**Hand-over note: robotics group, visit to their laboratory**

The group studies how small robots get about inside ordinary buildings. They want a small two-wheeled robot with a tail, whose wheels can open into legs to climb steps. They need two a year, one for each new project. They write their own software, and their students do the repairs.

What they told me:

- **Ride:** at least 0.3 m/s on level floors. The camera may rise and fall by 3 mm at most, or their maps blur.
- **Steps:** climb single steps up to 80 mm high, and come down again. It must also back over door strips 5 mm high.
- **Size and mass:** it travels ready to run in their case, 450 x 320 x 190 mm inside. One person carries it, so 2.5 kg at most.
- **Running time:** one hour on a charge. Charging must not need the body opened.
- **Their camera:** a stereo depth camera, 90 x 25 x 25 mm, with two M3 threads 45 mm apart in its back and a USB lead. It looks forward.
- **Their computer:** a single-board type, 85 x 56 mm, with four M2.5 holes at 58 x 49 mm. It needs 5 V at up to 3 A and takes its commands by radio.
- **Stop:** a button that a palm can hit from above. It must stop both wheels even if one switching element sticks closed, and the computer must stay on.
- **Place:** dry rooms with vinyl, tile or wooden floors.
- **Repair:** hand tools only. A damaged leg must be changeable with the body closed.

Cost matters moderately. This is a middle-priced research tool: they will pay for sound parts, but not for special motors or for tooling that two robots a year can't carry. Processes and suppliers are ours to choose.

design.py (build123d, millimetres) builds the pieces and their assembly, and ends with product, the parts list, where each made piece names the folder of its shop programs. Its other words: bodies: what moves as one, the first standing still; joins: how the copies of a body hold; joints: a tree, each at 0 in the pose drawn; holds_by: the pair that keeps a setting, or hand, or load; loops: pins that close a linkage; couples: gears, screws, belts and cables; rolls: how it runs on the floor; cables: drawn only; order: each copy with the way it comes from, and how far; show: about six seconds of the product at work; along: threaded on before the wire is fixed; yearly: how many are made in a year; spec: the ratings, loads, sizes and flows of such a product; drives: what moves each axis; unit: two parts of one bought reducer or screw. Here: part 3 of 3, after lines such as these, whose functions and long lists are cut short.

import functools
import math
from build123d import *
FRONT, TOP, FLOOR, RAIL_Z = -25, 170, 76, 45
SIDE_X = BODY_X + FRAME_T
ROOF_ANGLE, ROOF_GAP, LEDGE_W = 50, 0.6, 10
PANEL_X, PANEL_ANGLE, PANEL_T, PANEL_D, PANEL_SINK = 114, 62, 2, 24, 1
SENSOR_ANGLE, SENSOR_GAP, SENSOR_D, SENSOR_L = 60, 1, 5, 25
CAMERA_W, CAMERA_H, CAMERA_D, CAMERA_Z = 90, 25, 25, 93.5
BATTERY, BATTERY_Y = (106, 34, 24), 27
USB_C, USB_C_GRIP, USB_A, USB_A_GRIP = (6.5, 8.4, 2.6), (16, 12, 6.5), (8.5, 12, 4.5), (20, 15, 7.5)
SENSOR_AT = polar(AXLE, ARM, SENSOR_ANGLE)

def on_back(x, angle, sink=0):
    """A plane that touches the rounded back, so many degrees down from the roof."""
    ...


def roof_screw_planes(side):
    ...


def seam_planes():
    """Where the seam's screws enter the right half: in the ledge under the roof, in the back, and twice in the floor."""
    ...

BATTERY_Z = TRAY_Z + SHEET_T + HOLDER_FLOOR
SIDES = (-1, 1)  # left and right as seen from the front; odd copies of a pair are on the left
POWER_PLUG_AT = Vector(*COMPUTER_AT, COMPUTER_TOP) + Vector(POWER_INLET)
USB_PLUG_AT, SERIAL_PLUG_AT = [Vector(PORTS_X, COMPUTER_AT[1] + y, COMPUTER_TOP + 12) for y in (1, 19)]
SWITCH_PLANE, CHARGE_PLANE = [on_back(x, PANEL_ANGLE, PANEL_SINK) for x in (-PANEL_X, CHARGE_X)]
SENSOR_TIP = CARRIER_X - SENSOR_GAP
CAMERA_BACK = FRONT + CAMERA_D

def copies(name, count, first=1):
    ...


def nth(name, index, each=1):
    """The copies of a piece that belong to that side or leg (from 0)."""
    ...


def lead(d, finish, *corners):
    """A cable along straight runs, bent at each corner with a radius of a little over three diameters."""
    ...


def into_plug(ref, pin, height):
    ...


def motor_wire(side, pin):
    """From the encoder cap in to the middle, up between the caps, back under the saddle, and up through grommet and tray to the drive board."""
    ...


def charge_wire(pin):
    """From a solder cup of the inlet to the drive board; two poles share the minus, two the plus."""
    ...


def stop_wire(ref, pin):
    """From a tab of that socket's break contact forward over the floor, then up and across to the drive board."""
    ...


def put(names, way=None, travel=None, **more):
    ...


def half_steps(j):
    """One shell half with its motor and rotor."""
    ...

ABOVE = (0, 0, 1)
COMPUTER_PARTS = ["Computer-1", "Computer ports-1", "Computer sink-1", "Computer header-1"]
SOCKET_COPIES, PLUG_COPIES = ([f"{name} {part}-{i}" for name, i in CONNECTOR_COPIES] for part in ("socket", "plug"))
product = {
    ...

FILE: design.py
    # Main rail, 11.1 V, 3.5 A with both drives at their rating and 10 A for a moment with both stalled: pack - XT60 lead (14 AWG) - J1 - 10 A fuse F1 - J2 - main switch (16 AWG), which cuts everything.
    # Logic branch, 11.1 V, 2.5 A: main switch - 4 A fuse F2; feeds the step-down converter and, through F3 (0.2 A), both index sensors and the stop button.
    # Motor rail, 11.1 V, 9 A with both motors stalled: main switch - relay K1 (10 A DC) - two transistor bridges (30 A). It is charged through D4 and 100 ohms; U1 closes K1 once it is within 0.7 V of the pack.
    # The stop button's two break contacts cut both drives twice over: one (J3) opens K1's coil and the precharge, the other (J11) turns off the bridges' low transistors through gate U9. U1 reads both, and waits to be started again.
    # 5 V rail, 5 A: converter U6 - computer (4 A fuse F5, J6, USB-C lead for 5 A; its serial lead shares J6), encoders (through F4, 0.2 A), and the 3.3 V regulator U7 for controller U1, inertial sensor U8 and U9 to U11.
    # Left motor, 5 A at stall: bridge Q2 to Q5, driven by U2 and U3 - J4 pins 1, 2; its encoder: J4 pins 3 to 6 - U1. Right motor and encoder: Q6 to Q9, U4, U5, J5. No brakes, no fan.
    # Each bridge has a 20 milliohm shunt, read by U1 through U10 or U11. U1 gives a motor its stall current for 1 s, then holds it to its rated 1.75 A rms.
    # Behind that, each motor has a resetting fuse (F6, F7) that holds 2.6 A, and 2 A at 50 C; lifting on stroke after stroke takes 1.6 A rms.
    # Charging, from a 12.6 V 2 A lithium charger: inlet on the back - J10 - 3 A fuse F8 - cut-off transistor Q10 - diode D5 - F1 - J1 - XT60 lead - the pack's protection board, which stops at 4.25 V in any cell and balances them.
    # The pack's thermistor: J9 - window comparator U12, which the charger itself supplies, so it works with the main switch off. It turns Q10 off over 45 C, under 3 C, and if the thermistor is unplugged or shorted. U1 reads it too.
    # Index sensors: J7 (left), J8 (right) - U1. Camera, 5 V 0.7 A: USB 3 lead to the computer.
    "cables": [
        *[motor_wire(s, pin) for s in SIDES for pin in range(6)],  # the motors' own leads, crimped into VH plugs
        *[lead(3.2, colour, (BATTERY[0] / 2, y, BATTERY_Z + 12), (x, y, BATTERY_Z + 12), (x, y, 134), *into_plug("J1", pin, 134))
          for pin, (colour, x, y) in enumerate((("black rubber", 71, BATTERY_Y + 2), ("red rubber", 75, BATTERY_Y - 2)))],
        lead(2.5, "white plastic", (BATTERY[0] / 2, BATTERY_Y + 9, BATTERY_Z + 12), (66, BATTERY_Y + 9, BATTERY_Z + 12), (66, BATTERY_Y + 9, 147), *into_plug("J9", 0.5, 147)),  # thermistor, two cores
        *[charge_wire(pin) for pin in range(4)],
        *[lead(2.5, "red plastic", *[SWITCH_PLANE.from_local_coords((0, y, z)) for z in (-22, -33)], (-PANEL_X - 2 * y, 114 - y, 141), *into_plug("J2", pin, 141)) for pin, y in enumerate((3.5, -3.5))],
        *[stop_wire(ref, pin) for ref in ("J3", "J11") for pin in range(2)],
        *[lead(2.5, "dark grey plastic", (s * (SENSOR_TIP - SENSOR_L), *SENSOR_AT), (s * 60, *SENSOR_AT), (s * 60, SENSOR_AT[0], 129), *into_plug(ref, 1, 129)) for s, ref in zip(SIDES, ("J7", "J8"))],
        lead(3, "black rubber", *[POWER_PLUG_AT + (0, USB_C_GRIP[0] + y, z) for y, z in ((0, 0), (10, 0), (10, 18.5))], *into_plug("J6", 0.5, 128)),
        lead(3, "black rubber", *[SERIAL_PLUG_AT - (USB_A_GRIP[0] + x, 0, 0) for x in (0, 11)], (-125, 103, 131), *into_plug("J6", 3, 131)),
        lead(4, "black rubber", *[USB_PLUG_AT - (USB_A_GRIP[0] + x, 0, 0) for x in (0, 15)], (-129, 78, 142), (-76, CAMERA_BACK - 8, 142),
             *[(x, CAMERA_BACK - 8, CAMERA_Z) for x in (-76, -CAMERA_W / 2 - 16)]),
    ],
    "order": [
        {"group": "left half", "steps": half_steps(0)}, put("@left half"), put(copies("Seam dowel", 3), (1, 0, 0), 10), put("Grommet-1", (1, 0, 0), 20),
        {"group": "right half", "steps": half_steps(1)}, put("@right half", (1, 0, 0), 30),
        *[put(name, plane.z_dir, 12) for name, plane in zip(copies("Seam bolt", 4), seam_planes())],
        {"group": "tail", "steps": [put("Tail-1"), *[put(nth("Tail insert", j, 2), (s, 0, 0), 12) for j, s in enumerate(SIDES)]]}, put("@tail", (0, 0, -1), 20),
        *[put(nth("Tail bolt", j, 2), (s, 0, 0), 40) for j, s in enumerate(SIDES)],
        {"group": "camera", "steps": [put(["Camera-1", "Camera glass-1"]), put("Camera bracket-1", (0, 1, 0), 10), put(copies("Camera screw", 2), (0, 1, 0), 8), put("Camera plug-1", (-1, 0, 0), 10)]},
        put("@camera", path=[[0, 10, 0], [0, 10, 10], [0, 0, 90]]), put(nth("Floor screw", 0, 2), ABOVE, 90),
        {"group": "drive board", "steps": [put("Drive board-1"), put(SOCKET_COPIES, ABOVE, 10)]},
        {"group": "tray", "steps": [put("Tray-1"), put(copies("Standoff", 8), (0, 0, -1), 12), put(COMPUTER_PARTS, ABOVE, 10), put("@drive board", ABOVE, 10), put(copies("Board screw", 8), ABOVE, 20)]},
        put("@tray", ABOVE, 100), put(nth("Floor screw", 1, 2), ABOVE, 90),
        put("Battery cradle-1", ABOVE, 90), put(copies("Cradle screw", 2), ABOVE, 90), put(copies("Cable tie", 2), in_place="tied"),
        put("Battery-1", ABOVE, 90), put(copies("Battery strap", 2), in_place="wound"),
        put(["USB plug-1", "Serial plug-1"], path=[[-10, 0, 0], [0, 0, 70]]), put("Power plug-1", path=[[0, 7.5, 0], [0, 0, 7], [0, -30, 20], [0, 0, 60]]), put(PLUG_COPIES, ABOVE, 70),
        put("Roof-1", on_back(0, ROOF_ANGLE / 2).z_dir, 30),
        *[put(name, plane.z_dir, 12) for name, plane in zip(copies("Roof screw", 8), roof_screw_planes(-1) + roof_screw_planes(1))],
    ],
    "show": [{"move": {"roll": 460}, "seconds": 4, "steady": True}, {"move": {"roll": 0}, "seconds": 3, "steady": True}],
    "spec": {"grams": 1900, "size": [2 * SIDE_X, None, TOP], "volts": 11.1, "watts": 18, "run_hours": 1},
}
